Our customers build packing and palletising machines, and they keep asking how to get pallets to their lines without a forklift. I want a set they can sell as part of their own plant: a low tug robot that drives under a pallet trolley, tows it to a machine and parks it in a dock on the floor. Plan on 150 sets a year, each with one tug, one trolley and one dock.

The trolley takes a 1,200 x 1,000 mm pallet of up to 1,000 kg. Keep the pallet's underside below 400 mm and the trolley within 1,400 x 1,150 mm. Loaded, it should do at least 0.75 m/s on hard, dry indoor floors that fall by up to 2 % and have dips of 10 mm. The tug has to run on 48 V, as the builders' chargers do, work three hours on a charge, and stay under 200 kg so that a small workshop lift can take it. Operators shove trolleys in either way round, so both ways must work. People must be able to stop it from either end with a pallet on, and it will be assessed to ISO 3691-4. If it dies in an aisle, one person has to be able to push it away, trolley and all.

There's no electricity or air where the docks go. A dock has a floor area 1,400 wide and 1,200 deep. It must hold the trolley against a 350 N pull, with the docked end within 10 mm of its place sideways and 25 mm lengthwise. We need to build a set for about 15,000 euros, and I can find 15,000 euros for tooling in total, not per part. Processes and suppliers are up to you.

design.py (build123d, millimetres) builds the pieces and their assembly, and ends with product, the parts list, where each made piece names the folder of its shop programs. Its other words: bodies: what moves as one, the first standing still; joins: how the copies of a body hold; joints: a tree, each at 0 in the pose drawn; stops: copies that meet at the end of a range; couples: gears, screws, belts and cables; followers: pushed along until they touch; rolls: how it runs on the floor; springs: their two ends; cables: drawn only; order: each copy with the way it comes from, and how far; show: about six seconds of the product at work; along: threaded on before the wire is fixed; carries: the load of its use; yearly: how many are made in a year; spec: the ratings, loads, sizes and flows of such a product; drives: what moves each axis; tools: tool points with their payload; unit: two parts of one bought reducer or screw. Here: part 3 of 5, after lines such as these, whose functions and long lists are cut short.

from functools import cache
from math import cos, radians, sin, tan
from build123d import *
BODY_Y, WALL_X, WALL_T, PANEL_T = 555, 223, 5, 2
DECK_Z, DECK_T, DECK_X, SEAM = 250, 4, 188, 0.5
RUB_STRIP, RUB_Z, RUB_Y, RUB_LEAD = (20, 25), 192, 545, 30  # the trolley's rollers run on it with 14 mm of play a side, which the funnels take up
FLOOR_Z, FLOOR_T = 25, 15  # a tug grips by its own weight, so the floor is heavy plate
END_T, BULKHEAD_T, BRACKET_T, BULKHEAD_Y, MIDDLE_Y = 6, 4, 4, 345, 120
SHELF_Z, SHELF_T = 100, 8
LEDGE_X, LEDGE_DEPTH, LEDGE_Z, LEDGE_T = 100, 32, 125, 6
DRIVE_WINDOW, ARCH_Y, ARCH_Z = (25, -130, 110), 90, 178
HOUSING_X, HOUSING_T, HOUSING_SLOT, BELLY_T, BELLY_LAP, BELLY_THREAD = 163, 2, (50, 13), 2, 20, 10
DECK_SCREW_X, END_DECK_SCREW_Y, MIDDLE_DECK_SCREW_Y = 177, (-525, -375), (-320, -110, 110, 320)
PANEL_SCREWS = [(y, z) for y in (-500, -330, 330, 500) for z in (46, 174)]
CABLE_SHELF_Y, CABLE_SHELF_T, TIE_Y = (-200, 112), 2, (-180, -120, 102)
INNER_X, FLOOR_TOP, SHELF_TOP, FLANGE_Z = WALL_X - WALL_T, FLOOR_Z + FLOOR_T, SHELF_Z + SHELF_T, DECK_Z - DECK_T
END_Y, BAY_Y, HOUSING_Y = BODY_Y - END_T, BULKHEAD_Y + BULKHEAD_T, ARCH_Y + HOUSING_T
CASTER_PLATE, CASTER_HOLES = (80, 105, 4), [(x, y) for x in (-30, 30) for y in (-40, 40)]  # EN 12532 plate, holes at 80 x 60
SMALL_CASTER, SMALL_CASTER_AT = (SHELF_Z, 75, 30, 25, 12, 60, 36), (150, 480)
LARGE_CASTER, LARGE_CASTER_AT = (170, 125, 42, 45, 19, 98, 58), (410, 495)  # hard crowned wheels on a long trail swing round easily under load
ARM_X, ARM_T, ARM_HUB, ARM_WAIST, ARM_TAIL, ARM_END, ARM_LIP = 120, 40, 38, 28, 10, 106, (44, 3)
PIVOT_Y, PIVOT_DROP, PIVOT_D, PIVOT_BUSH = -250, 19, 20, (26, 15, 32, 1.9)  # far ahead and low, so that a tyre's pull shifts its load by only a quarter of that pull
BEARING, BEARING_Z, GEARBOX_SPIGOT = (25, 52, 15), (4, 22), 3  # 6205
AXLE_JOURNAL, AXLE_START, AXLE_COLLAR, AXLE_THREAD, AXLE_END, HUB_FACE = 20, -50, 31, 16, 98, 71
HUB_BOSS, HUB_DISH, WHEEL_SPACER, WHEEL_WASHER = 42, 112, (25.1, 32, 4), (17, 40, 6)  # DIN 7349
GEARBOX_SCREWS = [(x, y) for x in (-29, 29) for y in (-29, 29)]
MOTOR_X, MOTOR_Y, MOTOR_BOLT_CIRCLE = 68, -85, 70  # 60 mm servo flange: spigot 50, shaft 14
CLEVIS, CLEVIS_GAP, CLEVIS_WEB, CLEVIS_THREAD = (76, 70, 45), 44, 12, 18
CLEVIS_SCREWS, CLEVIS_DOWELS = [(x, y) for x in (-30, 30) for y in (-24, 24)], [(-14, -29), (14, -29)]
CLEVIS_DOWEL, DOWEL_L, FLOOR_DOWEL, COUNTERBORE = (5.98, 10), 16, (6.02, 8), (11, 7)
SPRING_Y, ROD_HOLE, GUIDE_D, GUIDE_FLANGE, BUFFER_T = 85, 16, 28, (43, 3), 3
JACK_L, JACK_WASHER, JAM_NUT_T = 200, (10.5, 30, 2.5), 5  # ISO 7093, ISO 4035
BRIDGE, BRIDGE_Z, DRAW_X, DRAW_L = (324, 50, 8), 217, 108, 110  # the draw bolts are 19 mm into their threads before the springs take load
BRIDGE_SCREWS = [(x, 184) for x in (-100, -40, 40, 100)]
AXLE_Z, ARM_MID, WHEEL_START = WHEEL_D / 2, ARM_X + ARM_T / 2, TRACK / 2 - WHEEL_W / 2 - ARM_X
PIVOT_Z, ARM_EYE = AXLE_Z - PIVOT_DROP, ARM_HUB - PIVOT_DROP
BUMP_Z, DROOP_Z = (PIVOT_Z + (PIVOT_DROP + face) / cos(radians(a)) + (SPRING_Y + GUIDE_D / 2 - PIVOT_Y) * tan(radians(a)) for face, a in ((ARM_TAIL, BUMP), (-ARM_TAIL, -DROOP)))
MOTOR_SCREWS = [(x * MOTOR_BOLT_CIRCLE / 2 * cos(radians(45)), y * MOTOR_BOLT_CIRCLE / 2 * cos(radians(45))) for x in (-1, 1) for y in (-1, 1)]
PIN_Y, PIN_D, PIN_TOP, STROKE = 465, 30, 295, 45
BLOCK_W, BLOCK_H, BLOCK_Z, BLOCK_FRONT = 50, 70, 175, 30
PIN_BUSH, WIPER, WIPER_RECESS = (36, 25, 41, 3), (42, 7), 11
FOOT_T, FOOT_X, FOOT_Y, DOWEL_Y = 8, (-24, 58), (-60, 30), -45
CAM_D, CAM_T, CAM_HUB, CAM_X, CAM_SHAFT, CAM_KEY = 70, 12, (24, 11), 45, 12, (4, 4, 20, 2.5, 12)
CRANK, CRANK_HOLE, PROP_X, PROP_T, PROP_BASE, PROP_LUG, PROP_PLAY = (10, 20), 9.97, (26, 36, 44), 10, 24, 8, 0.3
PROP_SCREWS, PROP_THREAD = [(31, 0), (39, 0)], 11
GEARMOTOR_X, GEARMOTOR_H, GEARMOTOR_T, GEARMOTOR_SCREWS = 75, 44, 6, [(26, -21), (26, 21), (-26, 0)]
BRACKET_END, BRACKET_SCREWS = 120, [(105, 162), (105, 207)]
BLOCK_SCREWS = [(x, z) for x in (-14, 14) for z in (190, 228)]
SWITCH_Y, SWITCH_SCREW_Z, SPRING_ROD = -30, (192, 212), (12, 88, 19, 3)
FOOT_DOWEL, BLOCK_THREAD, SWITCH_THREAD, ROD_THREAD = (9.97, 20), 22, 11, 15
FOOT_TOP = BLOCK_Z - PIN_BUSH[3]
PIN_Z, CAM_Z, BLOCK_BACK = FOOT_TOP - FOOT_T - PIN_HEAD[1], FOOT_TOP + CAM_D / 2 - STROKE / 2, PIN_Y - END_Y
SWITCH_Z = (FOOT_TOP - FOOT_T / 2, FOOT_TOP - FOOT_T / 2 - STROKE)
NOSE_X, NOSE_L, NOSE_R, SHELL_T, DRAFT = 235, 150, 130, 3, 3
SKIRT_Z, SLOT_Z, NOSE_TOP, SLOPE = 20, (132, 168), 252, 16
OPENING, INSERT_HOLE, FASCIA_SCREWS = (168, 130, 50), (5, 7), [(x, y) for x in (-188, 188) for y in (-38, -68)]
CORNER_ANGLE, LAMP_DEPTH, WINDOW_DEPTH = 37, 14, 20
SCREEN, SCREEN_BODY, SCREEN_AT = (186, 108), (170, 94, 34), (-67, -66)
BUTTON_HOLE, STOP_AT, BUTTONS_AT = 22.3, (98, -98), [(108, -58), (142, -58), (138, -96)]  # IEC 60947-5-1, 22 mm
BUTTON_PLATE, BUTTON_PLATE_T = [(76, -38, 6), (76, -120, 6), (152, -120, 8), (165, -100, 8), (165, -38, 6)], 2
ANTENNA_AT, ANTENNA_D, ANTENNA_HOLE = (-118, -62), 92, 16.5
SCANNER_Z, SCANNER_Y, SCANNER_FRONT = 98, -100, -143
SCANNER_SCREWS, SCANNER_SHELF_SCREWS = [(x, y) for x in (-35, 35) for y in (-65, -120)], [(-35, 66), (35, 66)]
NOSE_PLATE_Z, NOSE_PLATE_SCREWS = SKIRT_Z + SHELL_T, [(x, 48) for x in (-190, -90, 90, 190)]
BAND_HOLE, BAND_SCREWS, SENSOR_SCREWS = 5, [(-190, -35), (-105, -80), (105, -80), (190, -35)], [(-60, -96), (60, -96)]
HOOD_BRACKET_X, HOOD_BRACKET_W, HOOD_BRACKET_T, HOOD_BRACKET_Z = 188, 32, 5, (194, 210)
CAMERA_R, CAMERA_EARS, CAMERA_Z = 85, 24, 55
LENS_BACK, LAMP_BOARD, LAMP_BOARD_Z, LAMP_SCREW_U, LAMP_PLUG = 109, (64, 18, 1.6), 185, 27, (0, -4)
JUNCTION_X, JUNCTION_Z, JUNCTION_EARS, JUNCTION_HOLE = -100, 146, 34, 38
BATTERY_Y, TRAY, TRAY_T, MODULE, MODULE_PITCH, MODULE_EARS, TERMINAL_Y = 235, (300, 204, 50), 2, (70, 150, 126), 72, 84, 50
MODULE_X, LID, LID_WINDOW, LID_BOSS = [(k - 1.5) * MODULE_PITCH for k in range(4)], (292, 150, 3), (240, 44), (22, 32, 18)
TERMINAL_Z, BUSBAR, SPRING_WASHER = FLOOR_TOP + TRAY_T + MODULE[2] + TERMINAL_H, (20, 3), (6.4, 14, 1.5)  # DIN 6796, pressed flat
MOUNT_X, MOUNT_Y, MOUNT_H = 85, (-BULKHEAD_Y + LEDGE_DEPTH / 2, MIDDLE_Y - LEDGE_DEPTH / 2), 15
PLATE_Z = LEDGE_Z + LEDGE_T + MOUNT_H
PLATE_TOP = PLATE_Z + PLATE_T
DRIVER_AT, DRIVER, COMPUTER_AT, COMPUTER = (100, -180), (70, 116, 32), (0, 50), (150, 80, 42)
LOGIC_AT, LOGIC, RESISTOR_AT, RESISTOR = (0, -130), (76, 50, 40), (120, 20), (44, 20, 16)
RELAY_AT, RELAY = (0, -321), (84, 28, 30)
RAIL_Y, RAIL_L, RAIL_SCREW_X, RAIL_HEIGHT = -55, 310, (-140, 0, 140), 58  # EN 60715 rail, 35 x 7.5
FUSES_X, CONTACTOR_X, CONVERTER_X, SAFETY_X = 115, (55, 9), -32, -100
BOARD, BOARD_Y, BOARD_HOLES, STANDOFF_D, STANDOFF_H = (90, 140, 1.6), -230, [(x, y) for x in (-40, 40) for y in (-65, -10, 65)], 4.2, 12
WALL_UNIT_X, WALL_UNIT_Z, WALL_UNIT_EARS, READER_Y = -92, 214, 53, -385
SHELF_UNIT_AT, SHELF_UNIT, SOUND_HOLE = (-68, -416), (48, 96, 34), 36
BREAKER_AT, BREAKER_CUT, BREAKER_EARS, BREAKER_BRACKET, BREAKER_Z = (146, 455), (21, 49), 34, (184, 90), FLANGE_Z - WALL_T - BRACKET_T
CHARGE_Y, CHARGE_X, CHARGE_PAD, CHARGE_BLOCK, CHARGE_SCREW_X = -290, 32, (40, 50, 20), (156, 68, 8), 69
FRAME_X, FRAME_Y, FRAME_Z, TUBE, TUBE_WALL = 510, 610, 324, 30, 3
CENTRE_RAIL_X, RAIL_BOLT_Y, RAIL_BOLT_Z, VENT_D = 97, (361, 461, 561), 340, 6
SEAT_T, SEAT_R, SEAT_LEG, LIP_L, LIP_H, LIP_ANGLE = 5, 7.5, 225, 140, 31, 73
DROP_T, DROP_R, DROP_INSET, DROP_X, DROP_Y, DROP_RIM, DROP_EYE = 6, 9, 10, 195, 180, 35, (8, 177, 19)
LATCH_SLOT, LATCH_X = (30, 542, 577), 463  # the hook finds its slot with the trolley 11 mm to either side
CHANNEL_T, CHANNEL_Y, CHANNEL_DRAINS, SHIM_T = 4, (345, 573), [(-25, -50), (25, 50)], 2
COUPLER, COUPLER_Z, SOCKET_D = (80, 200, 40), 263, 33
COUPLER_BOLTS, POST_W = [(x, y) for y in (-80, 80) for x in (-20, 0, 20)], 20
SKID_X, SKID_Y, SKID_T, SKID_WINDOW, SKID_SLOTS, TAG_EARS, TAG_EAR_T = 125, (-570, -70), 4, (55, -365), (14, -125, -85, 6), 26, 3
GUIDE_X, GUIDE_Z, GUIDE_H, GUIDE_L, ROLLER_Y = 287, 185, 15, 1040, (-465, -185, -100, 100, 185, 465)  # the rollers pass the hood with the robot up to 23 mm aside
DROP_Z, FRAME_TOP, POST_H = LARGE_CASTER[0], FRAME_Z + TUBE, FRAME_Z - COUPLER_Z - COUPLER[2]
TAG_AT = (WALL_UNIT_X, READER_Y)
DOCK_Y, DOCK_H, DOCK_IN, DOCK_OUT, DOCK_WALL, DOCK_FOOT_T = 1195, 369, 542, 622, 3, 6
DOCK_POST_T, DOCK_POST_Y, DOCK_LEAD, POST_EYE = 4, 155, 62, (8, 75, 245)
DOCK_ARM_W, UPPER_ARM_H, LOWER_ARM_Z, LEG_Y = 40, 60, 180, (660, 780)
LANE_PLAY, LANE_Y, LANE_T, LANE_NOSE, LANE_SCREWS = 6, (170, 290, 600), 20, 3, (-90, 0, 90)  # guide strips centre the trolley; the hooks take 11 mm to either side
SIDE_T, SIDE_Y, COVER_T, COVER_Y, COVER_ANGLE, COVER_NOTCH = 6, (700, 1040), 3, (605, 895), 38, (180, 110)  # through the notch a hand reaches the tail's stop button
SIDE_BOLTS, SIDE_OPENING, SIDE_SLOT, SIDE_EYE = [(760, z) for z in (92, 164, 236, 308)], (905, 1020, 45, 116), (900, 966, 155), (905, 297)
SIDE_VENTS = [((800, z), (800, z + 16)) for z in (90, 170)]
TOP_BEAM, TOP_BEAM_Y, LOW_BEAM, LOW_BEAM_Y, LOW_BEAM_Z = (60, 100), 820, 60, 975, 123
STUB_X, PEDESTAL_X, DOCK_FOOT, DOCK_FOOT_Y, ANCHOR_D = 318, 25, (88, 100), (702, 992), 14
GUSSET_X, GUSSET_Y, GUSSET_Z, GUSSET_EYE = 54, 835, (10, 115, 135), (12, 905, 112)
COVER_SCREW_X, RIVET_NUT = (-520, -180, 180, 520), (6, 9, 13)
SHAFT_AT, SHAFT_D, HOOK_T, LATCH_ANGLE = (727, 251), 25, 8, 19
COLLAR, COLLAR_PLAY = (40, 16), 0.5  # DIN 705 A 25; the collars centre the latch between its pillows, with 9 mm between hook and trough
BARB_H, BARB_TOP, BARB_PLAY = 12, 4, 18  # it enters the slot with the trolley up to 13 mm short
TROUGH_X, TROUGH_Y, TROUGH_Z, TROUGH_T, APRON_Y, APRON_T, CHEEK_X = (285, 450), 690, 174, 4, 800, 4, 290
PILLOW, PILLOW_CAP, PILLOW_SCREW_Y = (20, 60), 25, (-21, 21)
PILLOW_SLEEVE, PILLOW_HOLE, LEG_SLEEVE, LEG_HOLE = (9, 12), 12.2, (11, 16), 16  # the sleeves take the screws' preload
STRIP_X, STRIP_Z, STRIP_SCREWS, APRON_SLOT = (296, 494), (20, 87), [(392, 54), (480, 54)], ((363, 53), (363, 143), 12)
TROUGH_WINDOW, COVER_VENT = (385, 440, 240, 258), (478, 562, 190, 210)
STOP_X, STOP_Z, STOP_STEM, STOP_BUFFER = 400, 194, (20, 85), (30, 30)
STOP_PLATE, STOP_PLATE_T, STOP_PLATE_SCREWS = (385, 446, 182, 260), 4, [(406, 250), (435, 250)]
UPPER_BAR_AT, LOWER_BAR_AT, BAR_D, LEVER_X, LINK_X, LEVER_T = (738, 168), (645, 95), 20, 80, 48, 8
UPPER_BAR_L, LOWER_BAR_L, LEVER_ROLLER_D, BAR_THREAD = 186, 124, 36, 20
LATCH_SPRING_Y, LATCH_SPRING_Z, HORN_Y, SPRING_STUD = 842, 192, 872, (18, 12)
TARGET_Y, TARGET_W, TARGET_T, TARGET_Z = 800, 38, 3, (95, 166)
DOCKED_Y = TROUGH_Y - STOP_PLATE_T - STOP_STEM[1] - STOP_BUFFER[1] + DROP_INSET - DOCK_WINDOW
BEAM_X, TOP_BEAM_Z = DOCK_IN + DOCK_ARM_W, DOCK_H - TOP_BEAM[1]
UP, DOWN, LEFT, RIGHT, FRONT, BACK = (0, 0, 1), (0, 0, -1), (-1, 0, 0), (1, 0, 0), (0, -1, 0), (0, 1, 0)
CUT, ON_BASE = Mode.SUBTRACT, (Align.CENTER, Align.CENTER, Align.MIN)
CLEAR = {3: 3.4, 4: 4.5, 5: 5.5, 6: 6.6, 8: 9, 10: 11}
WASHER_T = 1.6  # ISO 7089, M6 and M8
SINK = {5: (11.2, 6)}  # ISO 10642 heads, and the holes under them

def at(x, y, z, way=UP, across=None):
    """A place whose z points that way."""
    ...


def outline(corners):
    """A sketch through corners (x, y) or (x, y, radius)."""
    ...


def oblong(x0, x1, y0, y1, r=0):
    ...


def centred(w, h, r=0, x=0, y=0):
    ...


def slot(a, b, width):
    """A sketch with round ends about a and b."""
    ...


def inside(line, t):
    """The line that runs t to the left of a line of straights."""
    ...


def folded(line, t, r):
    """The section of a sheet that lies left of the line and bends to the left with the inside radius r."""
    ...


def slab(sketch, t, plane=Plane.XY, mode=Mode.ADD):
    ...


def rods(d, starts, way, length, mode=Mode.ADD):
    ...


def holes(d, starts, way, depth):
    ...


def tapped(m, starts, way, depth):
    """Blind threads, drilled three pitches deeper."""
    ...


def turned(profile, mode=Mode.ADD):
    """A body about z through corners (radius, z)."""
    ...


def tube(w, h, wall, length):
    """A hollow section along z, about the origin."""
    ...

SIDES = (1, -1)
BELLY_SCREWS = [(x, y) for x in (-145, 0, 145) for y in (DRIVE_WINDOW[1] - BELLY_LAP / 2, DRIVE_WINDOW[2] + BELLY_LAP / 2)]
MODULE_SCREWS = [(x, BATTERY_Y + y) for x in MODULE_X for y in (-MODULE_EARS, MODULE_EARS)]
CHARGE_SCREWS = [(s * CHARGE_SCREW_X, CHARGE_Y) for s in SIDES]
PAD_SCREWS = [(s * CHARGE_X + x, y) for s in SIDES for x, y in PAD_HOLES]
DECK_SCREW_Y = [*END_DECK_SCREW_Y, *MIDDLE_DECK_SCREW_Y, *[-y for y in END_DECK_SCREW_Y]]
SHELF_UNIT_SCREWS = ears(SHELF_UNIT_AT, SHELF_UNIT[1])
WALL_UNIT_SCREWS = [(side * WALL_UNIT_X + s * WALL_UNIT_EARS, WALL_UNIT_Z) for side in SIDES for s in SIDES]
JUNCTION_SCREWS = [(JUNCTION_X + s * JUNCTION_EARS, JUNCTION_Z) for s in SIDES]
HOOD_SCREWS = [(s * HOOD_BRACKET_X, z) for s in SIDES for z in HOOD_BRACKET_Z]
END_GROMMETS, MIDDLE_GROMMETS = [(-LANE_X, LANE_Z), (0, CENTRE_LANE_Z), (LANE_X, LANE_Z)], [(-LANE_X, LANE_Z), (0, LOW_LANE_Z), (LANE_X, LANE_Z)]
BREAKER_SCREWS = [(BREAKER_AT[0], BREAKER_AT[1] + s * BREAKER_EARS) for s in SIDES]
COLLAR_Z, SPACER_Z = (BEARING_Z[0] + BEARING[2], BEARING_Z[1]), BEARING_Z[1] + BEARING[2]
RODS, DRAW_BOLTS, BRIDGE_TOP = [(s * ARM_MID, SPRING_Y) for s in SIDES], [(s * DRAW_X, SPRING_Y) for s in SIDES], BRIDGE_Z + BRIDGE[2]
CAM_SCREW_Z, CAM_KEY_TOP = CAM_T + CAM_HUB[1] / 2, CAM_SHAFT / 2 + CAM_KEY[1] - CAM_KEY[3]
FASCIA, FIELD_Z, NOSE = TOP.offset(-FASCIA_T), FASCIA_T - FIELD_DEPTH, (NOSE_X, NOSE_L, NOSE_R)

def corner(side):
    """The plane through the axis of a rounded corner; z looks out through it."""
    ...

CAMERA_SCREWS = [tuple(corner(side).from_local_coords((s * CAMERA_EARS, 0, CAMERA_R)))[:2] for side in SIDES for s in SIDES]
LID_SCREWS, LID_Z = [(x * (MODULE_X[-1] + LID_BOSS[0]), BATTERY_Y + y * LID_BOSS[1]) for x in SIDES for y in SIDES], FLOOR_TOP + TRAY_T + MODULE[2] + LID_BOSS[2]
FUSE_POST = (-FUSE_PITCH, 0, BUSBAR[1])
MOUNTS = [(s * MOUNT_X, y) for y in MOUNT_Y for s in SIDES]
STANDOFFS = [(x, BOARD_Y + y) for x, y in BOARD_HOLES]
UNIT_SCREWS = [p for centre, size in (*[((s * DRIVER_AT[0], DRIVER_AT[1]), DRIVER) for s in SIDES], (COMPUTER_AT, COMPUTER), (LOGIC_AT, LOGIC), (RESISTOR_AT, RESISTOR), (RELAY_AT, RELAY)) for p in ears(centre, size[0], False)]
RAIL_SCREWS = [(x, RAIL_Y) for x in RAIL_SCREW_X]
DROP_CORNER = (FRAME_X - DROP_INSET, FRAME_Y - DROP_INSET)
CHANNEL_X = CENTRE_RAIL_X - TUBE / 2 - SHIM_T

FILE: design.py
# ---- Dock: two welded sides, bolted to a welded bridge that carries the latch
POST_HEIGHT = DOCK_H + COVER_T - DOCK_POST_T - DOCK_FOOT_T
POST_PLAN = [(DOCK_OUT, DOCK_POST_Y), (DOCK_IN, DOCK_POST_Y), (DOCK_IN, DOCK_LEAD), (DOCK_OUT, 0)]


def make_post_front():
    """The outer wall and the slanted face that leads the trolley in."""
    with BuildPart() as front:
        slab(folded([POST_PLAN[2], POST_PLAN[3], POST_PLAN[0]], DOCK_POST_T, DOCK_POST_T), POST_HEIGHT, Plane.XY.offset(-POST_HEIGHT / 2))
        holes(POST_EYE[0], [(DOCK_OUT, POST_EYE[1], POST_EYE[2] - DOCK_FOOT_T - POST_HEIGHT / 2)], LEFT, DOCK_POST_T)
    return front.part


def make_post_back():
    start = inside(POST_PLAN[2:], DOCK_POST_T)[0][1]
    with BuildPart() as back:
        slab(folded([(DOCK_OUT - DOCK_POST_T, DOCK_POST_Y), POST_PLAN[1], (DOCK_IN, start)], DOCK_POST_T, DOCK_POST_T), POST_HEIGHT, Plane.XY.offset(-POST_HEIGHT / 2))
    return back.part


def make_post_cap():
    with BuildPart() as cap:
        slab(outline([(*p, 8) for p in POST_PLAN]), DOCK_POST_T, Plane.XY.offset(-DOCK_POST_T / 2))
    return cap.part


def make_post_foot():
    tab = DOCK_POST_Y + 40
    with BuildPart() as foot:
        slab(outline([(DOCK_OUT, tab, 4), (DOCK_IN, tab, 4), (*POST_PLAN[2], 8), (*POST_PLAN[3], 8)]), DOCK_FOOT_T, Plane.XY.offset(-DOCK_FOOT_T / 2))
        holes(ANCHOR_D, [((DOCK_IN + DOCK_OUT) / 2, y, -DOCK_FOOT_T / 2) for y in (tab - 20, DOCK_POST_Y - 50)], UP, DOCK_FOOT_T)  # for an M12 anchor, and to vent the post
    return foot.part


def make_dock_foot():
    with BuildPart() as foot:
        slab(oblong(0, DOCK_FOOT[0], -DOCK_FOOT[1] / 2, DOCK_FOOT[1] / 2, 4), DOCK_FOOT_T)
        holes(ANCHOR_D, [(DOCK_FOOT[0] - 20, 0)], UP, DOCK_FOOT_T)
    return foot.part


ARM_LENGTH, LEG_W, LEG_H = LEG_Y[0] - DOCK_POST_Y, LEG_Y[1] - LEG_Y[0], DOCK_H - DOCK_FOOT_T
LEG_HOLES = [(-DOCK_ARM_W / 2, y - sum(LEG_Y) / 2, z - DOCK_FOOT_T - LEG_H / 2) for y, z in SIDE_BOLTS]
BEAM_HOLES = [(0, TOP_BEAM[1] / 2, x) for x in COVER_SCREW_X]
DOCK_TUBES = {"upper arm": (DOCK_ARM_W, UPPER_ARM_H, ARM_LENGTH), "lower arm": (DOCK_ARM_W, DOCK_ARM_W, ARM_LENGTH), "low beam": (LOW_BEAM, LOW_BEAM, 2 * BEAM_X),
              "stub": (LOW_BEAM, LOW_BEAM, LOW_BEAM_Z), "pedestal": (LEG_W, LOW_BEAM, LOW_BEAM_Z), "target arm": (DOCK_ARM_W, DOCK_ARM_W, LOW_BEAM_Y - TARGET_Y)}


def make_dock_tube(name):
    w, h, length = DOCK_TUBES[name]
    with BuildPart() as member:
        tube(w, h, DOCK_WALL, length)
        holes(VENT_D, [(0, -h / 2, 0)], BACK, DOCK_WALL)  # vent for welding
        if name == "upper arm":
            holes(5, [(-w / 2, 0, z) for z in LANE_SCREWS], RIGHT, DOCK_WALL)
    return member.part


DOCK_LANE, ARM_Y, LANE_SINK = FRAME_X + LANE_PLAY, DOCK_POST_Y + ARM_LENGTH / 2, 1


def make_guide_strip():
    """On the upper arm; its taper leads the trolley's frame in, and its screws lie under its face."""
    start, knee, end = LANE_Y
    with BuildPart() as strip:
        slab(outline([(DOCK_IN, start), (DOCK_IN, end), (DOCK_LANE, end, 3), (DOCK_LANE, knee, 100), (DOCK_IN - LANE_NOSE, start)]), LANE_T, Plane.XY.offset(-LANE_T / 2))
        with Locations(*[at(DOCK_LANE, ARM_Y + y, 0, LEFT) for y in LANE_SCREWS]):
            CounterSinkHole(SINK[5][1] / 2, SINK[5][0] / 2 + LANE_SINK, DOCK_IN - DOCK_LANE, 90)
    return strip.part


def make_dock_leg():
    with BuildPart() as leg:
        tube(DOCK_ARM_W, LEG_W, DOCK_WALL, LEG_H)
        holes(LEG_HOLE, LEG_HOLES, RIGHT, DOCK_ARM_W)
    return leg.part


def make_top_beam():
    with BuildPart() as beam:
        tube(*TOP_BEAM, DOCK_WALL, 2 * BEAM_X)
        holes(RIVET_NUT[1], BEAM_HOLES, FRONT, DOCK_WALL)
    return beam.part


COVER_END = (SIDE_Y[1], DOCK_H - (SIDE_Y[1] - COVER_Y[1]) * tan(radians(COVER_ANGLE)))


def make_side_housing():
    with BuildPart() as plate:
        slab(outline([(SIDE_Y[0], DOCK_FOOT_T), (SIDE_Y[1], DOCK_FOOT_T), (*COVER_END, 6), (COVER_Y[1], DOCK_H, 6), (SIDE_Y[0], DOCK_H, 4)]), SIDE_T)
        slab(oblong(*SIDE_OPENING, 6), SIDE_T, mode=CUT)
        slab(slot((SIDE_SLOT[0], SIDE_SLOT[2]), (SIDE_SLOT[1], SIDE_SLOT[2]), 10), SIDE_T, mode=CUT)
        for ends in SIDE_VENTS:
            slab(slot(*ends, 8), SIDE_T, mode=CUT)
        holes(26, [SIDE_EYE], UP, SIDE_T)
        holes(CLEAR[10], SIDE_BOLTS, UP, SIDE_T)
    return plate.part


COVER_SCREWS = [(x, TOP_BEAM_Y + TOP_BEAM[0] / 2) for x in COVER_SCREW_X]


def make_dock_cover():
    half, line = BEAM_X + SIDE_T, inside([(COVER_Y[0], DOCK_H), (COVER_Y[1], DOCK_H), COVER_END, (SIDE_Y[1], LOW_BEAM_Z)], COVER_T)[::-1]
    with BuildPart() as cover:
        slab(folded(line, COVER_T, COVER_T), 2 * half, Plane.YZ.offset(-half))
        slab(centred(2 * COVER_NOTCH[0], 2 * COVER_NOTCH[1], 4, y=COVER_Y[0]), COVER_T, Plane.XY.offset(DOCK_H), CUT)
        holes(CLEAR[6], [(x, y, DOCK_H) for x, y in COVER_SCREWS], UP, COVER_T)
        for s in SIDES:
            slab(oblong(s * COVER_VENT[0], s * COVER_VENT[1], *COVER_VENT[2:], 4), 2 * COVER_T, Plane.XZ.offset(-SIDE_Y[1] - 1.5 * COVER_T), CUT)
    return cover.part


TROUGH_W, TROUGH_MID, PILLOW_X = TROUGH_X[1] - TROUGH_X[0], sum(TROUGH_X) / 2, TROUGH_X[1] - PILLOW[0] / 2


def make_latch_trough(side):
    """Hangs from the top beam and carries one end of the latch shaft."""
    t = TROUGH_T
    with BuildPart() as trough:
        slab(folded([(TROUGH_Y, SHAFT_AT[1] + 11), (TROUGH_Y, TROUGH_Z), (TOP_BEAM_Y, TROUGH_Z), (TOP_BEAM_Y, TOP_BEAM_Z + 20)], t, t), TROUGH_W, Plane.YZ.offset(-TROUGH_W / 2))
        holes(CLEAR[8], [(PILLOW_X - TROUGH_MID, SHAFT_AT[0] + y, TROUGH_Z) for y in PILLOW_SCREW_Y], UP, t)
        holes(CLEAR[8], [(STOP_X - TROUGH_MID, TROUGH_Y, STOP_Z)], BACK, t)
        holes(6, [(x - TROUGH_MID, TROUGH_Y, z) for x, z in STOP_PLATE_SCREWS], BACK, t)
        slab(oblong(*TROUGH_WINDOW, 4), t, Plane((-TROUGH_MID, TOP_BEAM_Y, 0), RIGHT, FRONT), CUT)
        if side < 0:
            mirror(about=Plane.YZ, mode=Mode.REPLACE)
    return trough.part


def make_stop_plate():
    """Spreads the buffer's push over the trough's front."""
    with BuildPart() as plate:
        slab(oblong(*STOP_PLATE, 4), STOP_PLATE_T, Plane.XY.offset(-STOP_PLATE_T / 2))
        holes(CLEAR[8], [(STOP_X, STOP_Z, -STOP_PLATE_T / 2)], UP, STOP_PLATE_T)
        holes(CLEAR[6], [(x, z, -STOP_PLATE_T / 2) for x, z in STOP_PLATE_SCREWS], UP, STOP_PLATE_T)
    return plate.part


def make_apron():
    with BuildPart() as apron:
        slab(outline([(CHEEK_X, STRIP_Z[0]), (500, STRIP_Z[0], 4), (500, STRIP_Z[1], 4), (480, TROUGH_Z, 4), (330, TROUGH_Z, 4), (CHEEK_X, STRIP_Z[1], 4)]), APRON_T, Plane.XY.offset(-APRON_T / 2))
        holes(CLEAR[8], [(x, z, -APRON_T / 2) for x, z in STRIP_SCREWS], UP, APRON_T)
        slab(slot(*APRON_SLOT), APRON_T, Plane.XY.offset(-APRON_T / 2), CUT)
    return apron.part


def make_wear_strip():
    with BuildPart() as strip:
        slab(oblong(*STRIP_X, *STRIP_Z, 3), APRON_T, Plane.XY.offset(-APRON_T / 2))
        holes(CLEAR[8], [(x, z, -APRON_T / 2) for x, z in STRIP_SCREWS], UP, APRON_T)
        slab(slot(*APRON_SLOT), APRON_T, Plane.XY.offset(-APRON_T / 2), CUT)
    return strip.part


def make_dock_cheek():
    front, beam = APRON_Y + APRON_T, TOP_BEAM_Y + TOP_BEAM[0]
    with BuildPart() as cheek:
        slab(outline([(front, 0), (LOW_BEAM_Y, 0), (LOW_BEAM_Y, LOW_BEAM_Z + LOW_BEAM), (beam, TOP_BEAM_Z), (TOP_BEAM_Y, TOP_BEAM_Z), (TOP_BEAM_Y, TROUGH_Z), (front, TROUGH_Z)]), SIDE_T)
    return cheek.part


def make_gusset():
    toe, nose, top = GUSSET_Z
    with BuildPart() as gusset:
        slab(outline([(LOW_BEAM_Y, toe), (LOW_BEAM_Y, top), (GUSSET_Y, top, 4), (GUSSET_Y, nose, 4), (LOW_BEAM_Y - 15, toe, 4)]), SIDE_T)
        holes(GUSSET_EYE[0], [GUSSET_EYE[1:]], UP, SIDE_T)
    return gusset.part


def make_dock_target():
    """The angled plate by which the tail's scanner finds the dock."""
    with BuildPart() as target:
        slab(folded([(-TARGET_W, -16), (0, 0), (TARGET_W, -16)][::-1], TARGET_T, TARGET_T), TARGET_Z[1] - TARGET_Z[0])
    return target.part


PILLOW_H, PILLOW_BORE = SHAFT_AT[1] - TROUGH_Z - TROUGH_T, SHAFT_D + 0.4


def make_pillow(height):
    """One half of a split plain bearing."""
    with BuildPart() as half:
        slab(oblong(-PILLOW[1] / 2, PILLOW[1] / 2, 0, height), PILLOW[0], Plane.XY.offset(-PILLOW[0] / 2))
        holes(PILLOW_BORE, [(0, 0, -PILLOW[0] / 2)], UP, PILLOW[0])
        holes(PILLOW_HOLE, [(y, 0, 0) for y in PILLOW_SCREW_Y], BACK, height)
    return half.part


SHAFT_L = 2 * LATCH_X + HOOK_T + 12


def make_bar(d, length, ends=0):
    with BuildPart() as bar:
        rods(d, [(0, 0, -length / 2)], UP, length)
        for s in SIDES if ends else ():
            tapped(ends, [(0, 0, s * length / 2)], (0, 0, -s), BAR_THREAD)
    return bar.part

def make_latch_hook():
    """Its barb rises into the slot of the trolley's drop bracket; its tail takes the spring and meets both stops."""
    y, z = SHAFT_AT
    a, face, under = radians(LATCH_ANGLE), DOCKED_Y - FRAME_Y + LATCH_SLOT[2] - BARB_PLAY, DROP_Z - 4
    horn = z + (TOP_BEAM_Z - z - (HORN_Y - y) * sin(a)) / cos(a)
    seat, k = LATCH_SPRING_Z, LATCH_SPRING_Y
    with BuildPart() as hook:
        slab(outline([(face - 30, under - 10, 3), (face - BARB_TOP, DROP_Z + BARB_H), (face, DROP_Z + BARB_H), (face, under, 2), (y - 90, under, 20), (y - 22, z + 26, 22), (y + 26, z + 26, 22), (y + 50, seat + 16, 20),
                      (k - 24, seat, 4), (k - 8, seat), (k - 7, seat + 12), (k + 7, seat + 12), (k + 8, seat), (HORN_Y - 10, seat), (HORN_Y - 10, horn), (HORN_Y, horn), (HORN_Y, TROUGH_Z, 4),
                      (y - 20, TROUGH_Z, 30), (y - 70, under - 28, 30), (face - 24, under - 24, 4)]), HOOK_T, Plane.XY.offset(-HOOK_T / 2))
        holes(SHAFT_D + 0.2, [(y, z, -HOOK_T / 2)], UP, HOOK_T)
    return hook.part


def make_shaft_collar():
    d, width = COLLAR
    with BuildPart() as collar:
        turned([(SHAFT_D / 2 + 0.02, -width / 2), (d / 2, -width / 2), (d / 2, width / 2), (SHAFT_D / 2 + 0.02, width / 2)])
        holes(8, [(0, 0)], BACK, d / 2)
    return collar.part


def make_lever_arm():
    with BuildPart() as arm:
        slab(slot(SHAFT_AT, UPPER_BAR_AT, SHAFT_D + 18), LEVER_T, Plane.XY.offset(-LEVER_T / 2))
        holes(SHAFT_D + 0.2, [(*SHAFT_AT, -LEVER_T / 2)], UP, LEVER_T)
        holes(BAR_D + 0.2, [(*UPPER_BAR_AT, -LEVER_T / 2)], UP, LEVER_T)
    return arm.part


def make_lever_link():
    with BuildPart() as link:
        slab(slot(UPPER_BAR_AT, LOWER_BAR_AT, BAR_D + 12), LEVER_T, Plane.XY.offset(-LEVER_T / 2))
        holes(BAR_D + 0.2, [(*p, -LEVER_T / 2) for p in (UPPER_BAR_AT, LOWER_BAR_AT)], UP, LEVER_T)
    return link.part


def make_stop_stem():
    return make_bar(*STOP_STEM, 8)


def make_stop_buffer():
    d, length = STOP_BUFFER
    with BuildPart() as buffer:
        turned([(0, -16), (4, -16), (4, 0), (d / 2, 0), (d / 2, length, 4), (0, length)])
    return buffer.part


# ---- Places. The robot faces -y, so its left side lies at +x; of each pair, the left or the front one comes first.
def within(frames, *places):
    return [frame * place for frame in frames for place in places]


def flat(points, z, way=UP):
    return [at(x, y, z, way) for x, y in points]


def upright(points, y, way):
    return [at(x, y, z, way) for x, z in points]


def outward(x, y, z):
    return [at(s * x, y, z, (s, 0, 0)) for s in SIDES]


def inward(x, y, z):
    return [at(s * x, y, z, (-s, 0, 0)) for s in SIDES]


def across(x, y=0.0, z=0.0):
    return [at(s * x, y, z, RIGHT) for s in SIDES]


def flipped(z):
    return [Pos(0, 0, z), Pos(0, 0, z) * Rot(0, 180, 0)]


def both_faces(y):
    return [at(0, y, 0, FRONT), at(0, y, 0, BACK, LEFT)]


ENDS, HALF_TURN = [Location(), Rot(0, 0, 180)], Rot(0, 0, 180)
NOSES, PINS = within(ENDS, Pos(0, -BODY_Y, 0)), within(ENDS, Pos(0, -PIN_Y, 0))
FASCIAS, CAMS, GEARMOTORS = within(NOSES, FASCIA.location), within(PINS, at(CAM_X, 0, CAM_Z, RIGHT)), within(PINS, at(GEARMOTOR_X, 0, CAM_Z, RIGHT))
AXLES, MOTORS = outward(ARM_X, 0, AXLE_Z), [at(s * MOTOR_X, MOTOR_Y, AXLE_Z, BACK, UP) for s in SIDES]
CLEVISES = [Pos(s * ARM_MID, PIVOT_Y, FLOOR_TOP) for s in SIDES]
SCREEN_PLACE, SCANNERS = FASCIAS[0] * Pos(*SCREEN_AT, FIELD_Z), within(NOSES, Pos(0, SCANNER_Y, SCANNER_Z))
BUTTONS = within(FASCIAS[:1], *flat(BUTTONS_AT, FIELD_Z + BUTTON_PLATE_T))
SERVICE = within(FASCIAS[1:], *flat(BUTTONS_AT, FIELD_Z))
STOPS = [FASCIAS[0] * Pos(*STOP_AT, FIELD_Z + BUTTON_PLATE_T), FASCIAS[1] * Pos(*STOP_AT, FIELD_Z)]
LAMP_BOARDS = within(NOSES, *[corner(s).location * Pos(0, LAMP_BOARD_Z, LENS_BACK - LAMP_BOARD[2]) for s in SIDES])
CAMERAS = within(NOSES, *[Pos(corner(s).from_local_coords((0, NOSE_PLATE_Z + BRACKET_T, CAMERA_R))) * Rot(0, 0, s * CORNER_ANGLE) for s in SIDES])
BUSBARS = [(-MODULE_PITCH, BATTERY_Y + TERMINAL_Y), (0, BATTERY_Y - TERMINAL_Y), (MODULE_PITCH, BATTERY_Y + TERMINAL_Y)]
TERMINALS = [(x, BATTERY_Y + s * TERMINAL_Y) for x in MODULE_X for s in SIDES]
FUSE = Pos(*TERMINALS[-1], TERMINAL_Z)
PAD_TOP = FLOOR_TOP + CHARGE_BLOCK[2]
PLAIN_PAD_SCREWS, LUG_SCREWS = [(x, CHARGE_Y + y) for x, y in PAD_SCREWS], [(s * CHARGE_X, CHARGE_Y) for s in SIDES]
DOCK = Pos(0, DOCK_Y, 0)
TAGS = [turn * at(*TAG_AT, z, DOWN) for turn, z in zip(ENDS, (FRAME_Z - SKID_T, FRAME_Z))]
QUARTERS = [(1, 1), (-1, 1), (-1, -1), (1, -1)]
CORNERS = [Pos(x * FRAME_X, y * FRAME_Y, 0) * Rot(0, 0, 90 * k) for k, (x, y) in enumerate(QUARTERS)]
SMALL_CASTERS = [Pos(x * SMALL_CASTER_AT[0], y * SMALL_CASTER_AT[1], SHELF_Z) for x, y in QUARTERS]
LARGE_CASTERS = [Pos(x * LARGE_CASTER_AT[0], y * LARGE_CASTER_AT[1], DROP_Z) for x, y in QUARTERS]
ROLLERS = [(s * GUIDE_X, y) for s in SIDES for y in ROLLER_Y]
TUBE_Z, BRACE_AT = FRAME_Z + TUBE / 2, (TUBE * cos(radians(45)) - SEAT_LEG - TUBE) / 2
COLLAR_X = PILLOW_X - PILLOW[0] / 2 - COLLAR_PLAY - COLLAR[1] / 2
DOCK_MID, PILLOW_SCREWS = DOCK_IN + DOCK_ARM_W / 2, [(s * PILLOW_X, SHAFT_AT[0] + y) for s in SIDES for y in PILLOW_SCREW_Y]
in_dock = lambda places: within([DOCK], *places)
caster_wheel = lambda caster: at(0, caster[3], caster[1] / 2 - caster[0], RIGHT)

PLACES = {
    "Floor plate": [Pos(0, 0, FLOOR_Z)],
    "Side wall": ENDS,
    "Rubbing strip": within(ENDS, at(WALL_X + RUB_STRIP[0] / 2, 0, RUB_Z + RUB_STRIP[1] / 2, FRONT, LEFT)),
    "Bulkhead": within(ENDS, at(0, -BULKHEAD_Y, 0, FRONT)),
    "Middle bulkhead": [at(0, MIDDLE_Y, 0, BACK, LEFT)],
    "End plate": within(ENDS, at(0, -END_Y, 0, FRONT)),
    "Caster shelf": within(ENDS, Pos(0, 0, SHELF_Z)),
    "Ledge": [Pos(0, y, LEDGE_Z) for y in MOUNT_Y],
    "Wheel housing": ENDS,
    "Cable shelf": flipped(ARCH_Z + CABLE_SHELF_T / 2),
    "Breaker bracket": [Pos(0, 0, BREAKER_Z)],
    "Grommet": within(ENDS, *upright(END_GROMMETS, -BULKHEAD_Y, FRONT)) + upright(MIDDLE_GROMMETS, MIDDLE_Y, BACK),
    "Side panel": within(ENDS, at(WALL_X, 0, 0, RIGHT)),
    "Panel screw": within(ENDS, *[at(WALL_X + PANEL_T, y, z, RIGHT) for y, z in PANEL_SCREWS]),
    "Belly plate": [Pos(0, 0, FLOOR_Z - BELLY_T)],
    "Belly screw": flat(BELLY_SCREWS, FLOOR_Z - BELLY_T, DOWN),
    "Front deck": [Pos(0, 0, FLANGE_Z)],
    "Middle deck": [Pos(0, 0, FLANGE_Z)],
    "Rear deck": [Pos(0, 0, FLANGE_Z) * HALF_TURN],
    "Deck screw": flat([(s * DECK_SCREW_X, y) for s in SIDES for y in DECK_SCREW_Y], DECK_Z),
    "Small caster plate": SMALL_CASTERS,
    "Small caster fork": SMALL_CASTERS,
    "Small caster wheel": within(SMALL_CASTERS, caster_wheel(SMALL_CASTER)),
    "Small caster screw": within(SMALL_CASTERS, *flat(CASTER_HOLES, -CASTER_PLATE[2], DOWN)),

    "Swing arm": AXLES,
    "Pivot bush": [at(s * (ARM_MID - w * ARM_T / 2), PIVOT_Y, PIVOT_Z, (s * w, 0, 0)) for s in SIDES for w in SIDES],
    "Clevis": CLEVISES,
    "Clevis dowel": within(CLEVISES, *flat(CLEVIS_DOWELS, CLEVIS_DOWEL[1] - DOWEL_L)),
    "Clevis screw": within(CLEVISES, *flat(CLEVIS_SCREWS, -FLOOR_T, DOWN)),
    "Pivot pin": outward(ARM_MID + CLEVIS[0] / 2, PIVOT_Y, PIVOT_Z),
    "Circlip": inward(ARM_MID - CLEVIS[0] / 2 - 0.15, PIVOT_Y, PIVOT_Z),
    "Axle": AXLES,
    "Bearing inner ring": within(AXLES, *[Pos(0, 0, z) for z in BEARING_Z]),
    "Bearing outer ring": within(AXLES, *[Pos(0, 0, z) for z in BEARING_Z]),
    "Bearing shim": within(AXLES, Pos(0, 0, GEARBOX_SPIGOT)),
    "Gear key": AXLES,
    "Wheel key": AXLES,
    "Wheel spacer": within(AXLES, Pos(0, 0, SPACER_Z)),
    "Wheel hub": AXLES,
    "Tyre": AXLES,
    "Wheel washer": within(AXLES, Pos(0, 0, HUB_FACE)),
    "Wheel nut": within(AXLES, Pos(0, 0, HUB_FACE + WHEEL_WASHER[2])),
    "Gearbox case": AXLES,
    "Gearbox output": AXLES,
    "Gearbox input": MOTORS,
    "Gearbox screw": within(AXLES, *flat(GEARBOX_SCREWS, ARM_T - COUNTERBORE[1])),
    "Motor stator": MOTORS,
    "Motor rotor": MOTORS,
    "Motor brake": MOTORS,
    "Motor encoder": MOTORS,
    "Motor key": MOTORS,
    "Motor screw": within(MOTORS, *flat(MOTOR_SCREWS, -8, DOWN)),
    "Wheel spring": flat(RODS, AXLE_Z + ARM_TAIL),
    "Spring guide": flat(RODS, BRIDGE_Z),
    "Spring bridge": [Pos(0, 0, BRIDGE_Z)],
    "Bridge bracket": [Location()],
    "Bridge screw": upright(BRIDGE_SCREWS, MIDDLE_Y + BULKHEAD_T, BACK),
    "Draw washer": flat(DRAW_BOLTS, BRIDGE_TOP),
    "Draw bolt": flat(DRAW_BOLTS, BRIDGE_TOP + WASHER_T),
    "Droop buffer": flat(RODS, DROOP_Z - BUFFER_T),
    "Droop washer": flat(RODS, DROOP_Z - BUFFER_T, DOWN),
    "Droop nut": flat(RODS, DROOP_Z - BUFFER_T - JACK_WASHER[2], DOWN),
    "Jacking bolt": flat(RODS, BRIDGE_TOP + JAM_NUT_T),  # limits the droop; in the workshop, 17 turns out of the bridge lift the wheel clear
    "Jacking nut": flat(RODS, BRIDGE_TOP),

    "Guide block": within(PINS, Pos(0, 0, BLOCK_Z)),
    "Block screw": within(NOSES, *upright(BLOCK_SCREWS, 0, FRONT)),
    "Pin bush": within(PINS, at(0, 0, BLOCK_Z), at(0, 0, BLOCK_Z + BLOCK_H - WIPER_RECESS, DOWN)),
    "Wiper": within(PINS, Pos(0, 0, BLOCK_Z + BLOCK_H - WIPER_RECESS + PIN_BUSH[3])),
    "Foot dowel": within(PINS, at(0, DOWEL_Y, BLOCK_Z + FOOT_DOWEL[1], DOWN)),
    "Tow pin": within(PINS, Pos(0, 0, PIN_Z)),
    "Pin foot": within(PINS, Pos(0, 0, FOOT_TOP - FOOT_T)),
    "Pin prop": within(PINS, Pos(0, 0, FOOT_TOP)),
    "Prop screw": within(PINS, *flat(PROP_SCREWS, FOOT_TOP - FOOT_T, DOWN)),
    "Pin spring": within(PINS, Pos(0, 0, SHELF_TOP + SPRING_ROD[3])),
    "Spring rod": within(PINS, Pos(0, 0, SHELF_TOP)),
    "Rod screw": within(PINS, at(0, 0, SHELF_Z, DOWN)),
    "Cam": CAMS,
    "Cam key": CAMS,
    "Crank dowel": within(CAMS, Pos(0, STROKE / 2, CAM_T - CRANK[1])),
    "Cam screw": within(CAMS, at(CAM_KEY_TOP + 6, 0, CAM_SCREW_Z, RIGHT)),
    "Gearmotor case": GEARMOTORS,
    "Gearmotor shaft": GEARMOTORS,
    "Gearmotor screw": within(GEARMOTORS, *flat(GEARMOTOR_SCREWS, -GEARMOTOR_T, DOWN)),
    "Gearmotor bracket": PINS,
    "Bracket screw": within(NOSES, *upright(BRACKET_SCREWS, 0, FRONT)),
    "Switch plate": within(PINS, at(-BLOCK_W / 2 - BRACKET_T, 0, 0, RIGHT)),
    "Switch plate screw": within(PINS, *[at(-BLOCK_W / 2 - BRACKET_T, SWITCH_Y, z, LEFT) for z in SWITCH_SCREW_Z]),
    "Pin switch": within(PINS, *[at(-BLOCK_W / 2, SWITCH_Y, z, LEFT) for z in SWITCH_Z]),
    "Switch nut": within(PINS, *[at(-BLOCK_W / 2 - BRACKET_T, SWITCH_Y, z, LEFT) for z in SWITCH_Z]),

    "Upper shell": NOSES,
    "Shell cheek": within(NOSES, at(0, -SEAM, 0, FRONT), at(0, -SEAM - SHELL_T, 0, BACK, LEFT)),
    "Lower band": NOSES,
    "Band screw": within(NOSES, *flat(BAND_SCREWS, SKIRT_Z, DOWN)),
    "Left lens": within(NOSES, corner(1).offset(LENS_BACK).location),
    "Right lens": within(NOSES, corner(-1).offset(LENS_BACK).location),
    "Lamp board": LAMP_BOARDS,
    "Lamp screw": within(LAMP_BOARDS, *flat([(s * LAMP_SCREW_U, 0) for s in SIDES], 0, DOWN)),
    "Left window": NOSES,
    "Right window": NOSES,
    "Nose fascia": FASCIAS[:1],
    "Tail fascia": FASCIAS[1:],
    "Fascia insert": within(FASCIAS, *flat(FASCIA_SCREWS, 0, DOWN)),
    "Fascia screw": within(FASCIAS, *flat(FASCIA_SCREWS, -SHELL_T - HOOD_BRACKET_T, DOWN)),
    "Hood bracket": within(NOSES, Pos(-HOOD_BRACKET_X, 0, 0), Pos(HOOD_BRACKET_X, 0, 0)),
    "Hood screw": within(NOSES, *upright(HOOD_SCREWS, END_T, BACK)),
    "Screen": [SCREEN_PLACE],
    "Screen glass": [SCREEN_PLACE],
    "Screen clamp": within([SCREEN_PLACE], *ENDS),
    "Button plate": [FASCIAS[0] * Pos(0, 0, FIELD_Z)],
    "Button": BUTTONS,
    "Start cap": BUTTONS[:1],
    "Reset cap": BUTTONS[1:2],
    "Halt cap": BUTTONS[2:],
    "Stop button": STOPS,
    "Stop head": STOPS,
    "Key switch": SERVICE[:1],
    "Release switch": SERVICE[1:2],
    "Charge socket": SERVICE[2:],
    "Ring nut": within(FASCIAS, *flat([*BUTTONS_AT, STOP_AT], 0, DOWN)),
    "Antenna": [FASCIAS[1] * Pos(*ANTENNA_AT, FIELD_Z)],
    "Antenna nut": [FASCIAS[1] * at(*ANTENNA_AT, 0, DOWN)],
    "Nose plate": within(NOSES, Pos(0, 0, NOSE_PLATE_Z)),
    "Nose plate screw": within(NOSES, *upright(NOSE_PLATE_SCREWS, -BRACKET_T, FRONT)),
    "Scanner shelf": NOSES,
    "Scanner shelf screw": within(NOSES, *upright(SCANNER_SHELF_SCREWS, -BRACKET_T, FRONT)),
    "Scanner": SCANNERS,
    "Scanner display": SCANNERS,
    "Scanner screw": within(NOSES, *flat(SCANNER_SCREWS, SCANNER_Z - BRACKET_T, DOWN)),
    "Tape sensor": NOSES,
    "Camera": CAMERAS,
    "Sensor screw": within(NOSES, *flat(SENSOR_SCREWS + CAMERA_SCREWS, NOSE_PLATE_Z + BRACKET_T + 3)),
    "Junction box": within(NOSES, at(JUNCTION_X, 0, JUNCTION_Z, FRONT)),
    "Junction screw": within(NOSES, *upright(JUNCTION_SCREWS, -3, FRONT)),

    "Battery tray": [Pos(0, BATTERY_Y, FLOOR_TOP)],
    "Battery module": [Pos(x, BATTERY_Y, FLOOR_TOP + TRAY_T) * ENDS[k % 2] for k, x in enumerate(MODULE_X)],
    "Module screw": flat(MODULE_SCREWS, FLOOR_TOP + TRAY_T + 8),
    "Busbar": flat(BUSBARS, TERMINAL_Z),
    "Pack fuse": [FUSE],
    "Battery lug": [FUSE * Pos(FUSE_POST), Pos(*TERMINALS[1], TERMINAL_Z)],
    "Terminal washer": flat(TERMINALS, TERMINAL_Z + BUSBAR[1]) + flat(LUG_SCREWS, FLOOR_TOP + BUSBAR[1]),
    "Terminal screw": flat(TERMINALS, TERMINAL_Z + BUSBAR[1] + SPRING_WASHER[2]),
    "Fuse washer": [FUSE * Pos(FUSE_POST) * Pos(0, 0, BUSBAR[1])],
    "Fuse screw": [FUSE * Pos(FUSE_POST) * Pos(0, 0, BUSBAR[1] + SPRING_WASHER[2])],
    "Battery lid": [Pos(0, 0, LID_Z)],
    "Lid screw": flat(LID_SCREWS, LID_Z + LID[2]),
    "Battery monitor": [Pos(-WALL_UNIT_X, BULKHEAD_Y, WALL_UNIT_Z) * HALF_TURN],
    "Socket relay": [Pos(WALL_UNIT_X, BULKHEAD_Y, WALL_UNIT_Z) * HALF_TURN],
    "RFID reader": [Pos(WALL_UNIT_X, -BAY_Y, WALL_UNIT_Z) * HALF_TURN],
    "Wall unit screw": upright(WALL_UNIT_SCREWS[:2], -BAY_Y - 2, FRONT) + upright(WALL_UNIT_SCREWS, BULKHEAD_Y - 2, FRONT),
    "Main breaker": [Pos(*BREAKER_AT, BREAKER_Z)],
    "Breaker screw": flat(BREAKER_SCREWS, BREAKER_Z + BRACKET_T),
    "Charge block": [Pos(0, CHARGE_Y, FLOOR_TOP)],
    "Charge block screw": flat(CHARGE_SCREWS, PAD_TOP + WASHER_T),
    "Charge washer": flat(CHARGE_SCREWS + PLAIN_PAD_SCREWS, PAD_TOP),
    "Charge pad": [Pos(s * CHARGE_X, CHARGE_Y, FLOOR_TOP - CHARGE_PAD[2]) for s in SIDES],
    "Charge lug": flat(LUG_SCREWS, FLOOR_TOP),
    "Pad screw": flat(PLAIN_PAD_SCREWS, PAD_TOP + WASHER_T),
    "Lug screw": flat(LUG_SCREWS, FLOOR_TOP + BUSBAR[1] + SPRING_WASHER[2]),
    "Sounder": [Pos(*SHELF_UNIT_AT, SHELF_TOP)],
    "Radio": [HALF_TURN * Pos(*SHELF_UNIT_AT, SHELF_TOP)],
    "Shelf unit screw": within(ENDS, *flat(SHELF_UNIT_SCREWS, SHELF_TOP + 2)),
    "Rubber mount": flat(MOUNTS, LEDGE_Z + LEDGE_T),
    "Electronics plate": [Pos(0, 0, PLATE_Z)],
    "Mount screw": flat(MOUNTS, PLATE_TOP),
    "Standoff": flat(STANDOFFS, PLATE_Z),
    "Control board": [Pos(0, BOARD_Y, PLATE_Z + STANDOFF_H)],
    "Board screw": flat(STANDOFFS, PLATE_Z + STANDOFF_H + BOARD[2]),
    "Servo driver": [Pos(s * DRIVER_AT[0], DRIVER_AT[1], PLATE_TOP) for s in SIDES],
    "Computer": [Pos(*COMPUTER_AT, PLATE_TOP)],
    "Logic converter": [Pos(*LOGIC_AT, PLATE_TOP)],
    "Precharge resistor": [Pos(*RESISTOR_AT, PLATE_TOP)],
    "Release relay": [Pos(*RELAY_AT, PLATE_TOP)],
    "Unit screw": flat(UNIT_SCREWS, PLATE_TOP + 2),
    "DIN rail": [Pos(0, RAIL_Y, PLATE_TOP)],
    "Rail screw": flat(RAIL_SCREWS, PLATE_TOP + 1),
    "Fuse block": [Pos(FUSES_X, RAIL_Y, PLATE_TOP)],
    "Contactor": [Pos(x, RAIL_Y, PLATE_TOP) for x in CONTACTOR_X],
    "Converter": [Pos(CONVERTER_X, RAIL_Y, PLATE_TOP)],
    "Safety controller": [Pos(SAFETY_X, RAIL_Y, PLATE_TOP)],

    "Side tube": within(ENDS, at(FRAME_X - TUBE / 2, 0, TUBE_Z, FRONT)),
    "End tube": within(ENDS, at(0, FRAME_Y - TUBE / 2, TUBE_Z, RIGHT)),
    "Corner brace": within(CORNERS, at(BRACE_AT, BRACE_AT, TUBE_Z, (-1, 1, 0), (-1, -1, 0))),
    "Centre rail": within(ENDS, at(CENTRE_RAIL_X, 0, TUBE_Z, FRONT)),
    "Rail sleeve": within(ENDS, *[at(CENTRE_RAIL_X - TUBE / 2, s * y, RAIL_BOLT_Z, RIGHT) for s in SIDES for y in RAIL_BOLT_Y]),
    "Corner seat": within(CORNERS, Pos(0, 0, FRAME_TOP)),
    "Drop bracket A": within(ENDS, Pos(*DROP_CORNER, DROP_Z)),
    "Drop bracket B": within(ENDS, Pos(-DROP_CORNER[0], DROP_CORNER[1], DROP_Z)),
    "Guide rail": within(ENDS, at(GUIDE_X, 0, GUIDE_Z + GUIDE_H / 2, FRONT)),
    "Guide roller": flat(ROLLERS, GUIDE_Z + GUIDE_H + 0.2),
    "Guide roller screw": flat(ROLLERS, GUIDE_Z + GUIDE_H),
    "Skid plate": [Pos(0, 0, FRAME_Z - SKID_T)],
    "RFID tag": TAGS,
    "Tag screw": within(TAGS, *flat([(0, s * TAG_EARS) for s in SIDES], TAG_EAR_T)),
    "Front channel": [HALF_TURN * Pos(0, 0, FRAME_Z)],
    "Rear channel": [Pos(0, 0, FRAME_Z)],
    "Channel shim": within(ENDS, *across(CHANNEL_X + SHIM_T / 2)),
    "Channel bolt": within(ENDS, *[p for y in RAIL_BOLT_Y for p in outward(CENTRE_RAIL_X + TUBE / 2, y, RAIL_BOLT_Z)]),
    "Channel nut": within(ENDS, *[p for y in RAIL_BOLT_Y for p in inward(CHANNEL_X - CHANNEL_T, y, RAIL_BOLT_Z)]),
    "Coupler": [PINS[0] * Pos(0, 0, COUPLER_Z)],
    "Slotted coupler": [PINS[1] * Pos(0, 0, COUPLER_Z)],
    "Pin cushion": within(PINS, at(0, 0, FRAME_Z, DOWN)),  # at its free length, 3 mm into the pin
    "Coupler post": within(PINS, *[Pos(0, y, COUPLER_Z + COUPLER[2]) for _, y in COUPLER_BOLTS[::3]]),
    "Coupler bolt": within(PINS, *flat(COUPLER_BOLTS, FRAME_Z + CHANNEL_T)),
    "Large caster plate": LARGE_CASTERS,
    "Large caster fork": LARGE_CASTERS,
    "Large caster wheel": within(LARGE_CASTERS, caster_wheel(LARGE_CASTER)),
    "Large caster screw": within(LARGE_CASTERS, *flat(CASTER_HOLES, DROP_T)),
    "Large caster nut": within(LARGE_CASTERS, *flat(CASTER_HOLES, -CASTER_PLATE[2], DOWN)),

    "Post front": in_dock(flipped(DOCK_FOOT_T + POST_HEIGHT / 2)),
    "Post back": in_dock(flipped(DOCK_FOOT_T + POST_HEIGHT / 2)),
    "Post cap": in_dock(flipped(DOCK_FOOT_T + POST_HEIGHT + DOCK_POST_T / 2)),
    "Post foot": in_dock(flipped(DOCK_FOOT_T / 2)),
    "Upper arm": in_dock(at(s * DOCK_MID, ARM_Y, DOCK_H - UPPER_ARM_H / 2, (0, -s, 0), (s, 0, 0)) for s in SIDES),
    "Lower arm": in_dock(at(s * DOCK_MID, ARM_Y, LOWER_ARM_Z + DOCK_ARM_W / 2, FRONT) for s in SIDES),
    "Guide strip": in_dock(flipped(DOCK_H - UPPER_ARM_H / 2)),
    "Guide strip screw": in_dock(at(s * (DOCK_LANE + LANE_SINK), ARM_Y + y, DOCK_H - UPPER_ARM_H / 2, (-s, 0, 0)) for s in SIDES for y in LANE_SCREWS),
    "Dock leg": in_dock(Pos(s * DOCK_MID, sum(LEG_Y) / 2, DOCK_FOOT_T + LEG_H / 2) for s in SIDES),
    "Leg sleeve": in_dock(at(s * DOCK_IN, y, z, (s, 0, 0)) for s in SIDES for y, z in SIDE_BOLTS),

    "Dock foot": in_dock(Pos(s * DOCK_IN, y, 0) * turn for y in DOCK_FOOT_Y for s, turn in zip(SIDES, ENDS)),
    "Side housing": in_dock(at(x, 0, 0, RIGHT) for x in (BEAM_X, -BEAM_X - SIDE_T)),
    "Side bolt": in_dock(at(s * (BEAM_X + SIDE_T), y, z, (s, 0, 0)) for s in SIDES for y, z in SIDE_BOLTS),
    "Side nut": in_dock(at(s * DOCK_IN, y, z, (-s, 0, 0)) for s in SIDES for y, z in SIDE_BOLTS),
    "Top beam": in_dock([at(0, TOP_BEAM_Y + TOP_BEAM[0] / 2, DOCK_H - TOP_BEAM[1] / 2, RIGHT)]),
    "Low beam": in_dock([at(0, LOW_BEAM_Y + LOW_BEAM / 2, LOW_BEAM_Z + LOW_BEAM / 2, RIGHT)]),
    "Stub leg": in_dock(Pos(s * STUB_X, LOW_BEAM_Y + LOW_BEAM / 2, LOW_BEAM_Z / 2) for s in SIDES),
    "Pedestal": in_dock([Pos(PEDESTAL_X, LOW_BEAM_Y + LOW_BEAM / 2, LOW_BEAM_Z / 2)]),
    "Gusset": in_dock([at(GUSSET_X, 0, 0, RIGHT)]),
    "Target arm": in_dock([at(0, (TARGET_Y + LOW_BEAM_Y) / 2, LOW_BEAM_Z + DOCK_ARM_W / 2, FRONT)]),
    "Dock target": in_dock([Pos(0, TARGET_Y + 0.5, TARGET_Z[0])]),
    "Dock cover": [DOCK],
    "Rivet nut": in_dock(flat(COVER_SCREWS, DOCK_H, DOWN)),
    "Cover screw": in_dock(flat(COVER_SCREWS, DOCK_H + COVER_T)),
    "Left trough": in_dock([Pos(TROUGH_MID, 0, 0)]),
    "Right trough": in_dock([Pos(-TROUGH_MID, 0, 0)]),
    "Apron": in_dock(both_faces(APRON_Y + APRON_T / 2)),
    "Wear strip": in_dock(both_faces(APRON_Y - APRON_T / 2)),
    "Strip screw": in_dock(upright([(s * x, z) for s in SIDES for x, z in STRIP_SCREWS], APRON_Y - APRON_T, FRONT)),
    "Strip nut": in_dock(upright([(s * x, z) for s in SIDES for x, z in STRIP_SCREWS], APRON_Y + APRON_T, BACK)),
    "Dock cheek": in_dock(at(x, 0, 0, RIGHT) for x in (CHEEK_X, -CHEEK_X - SIDE_T)),
    "Pillow block": in_dock(at(s * PILLOW_X, *SHAFT_AT, LEFT) for s in SIDES),
    "Pillow cap": in_dock(across(PILLOW_X, *SHAFT_AT)),
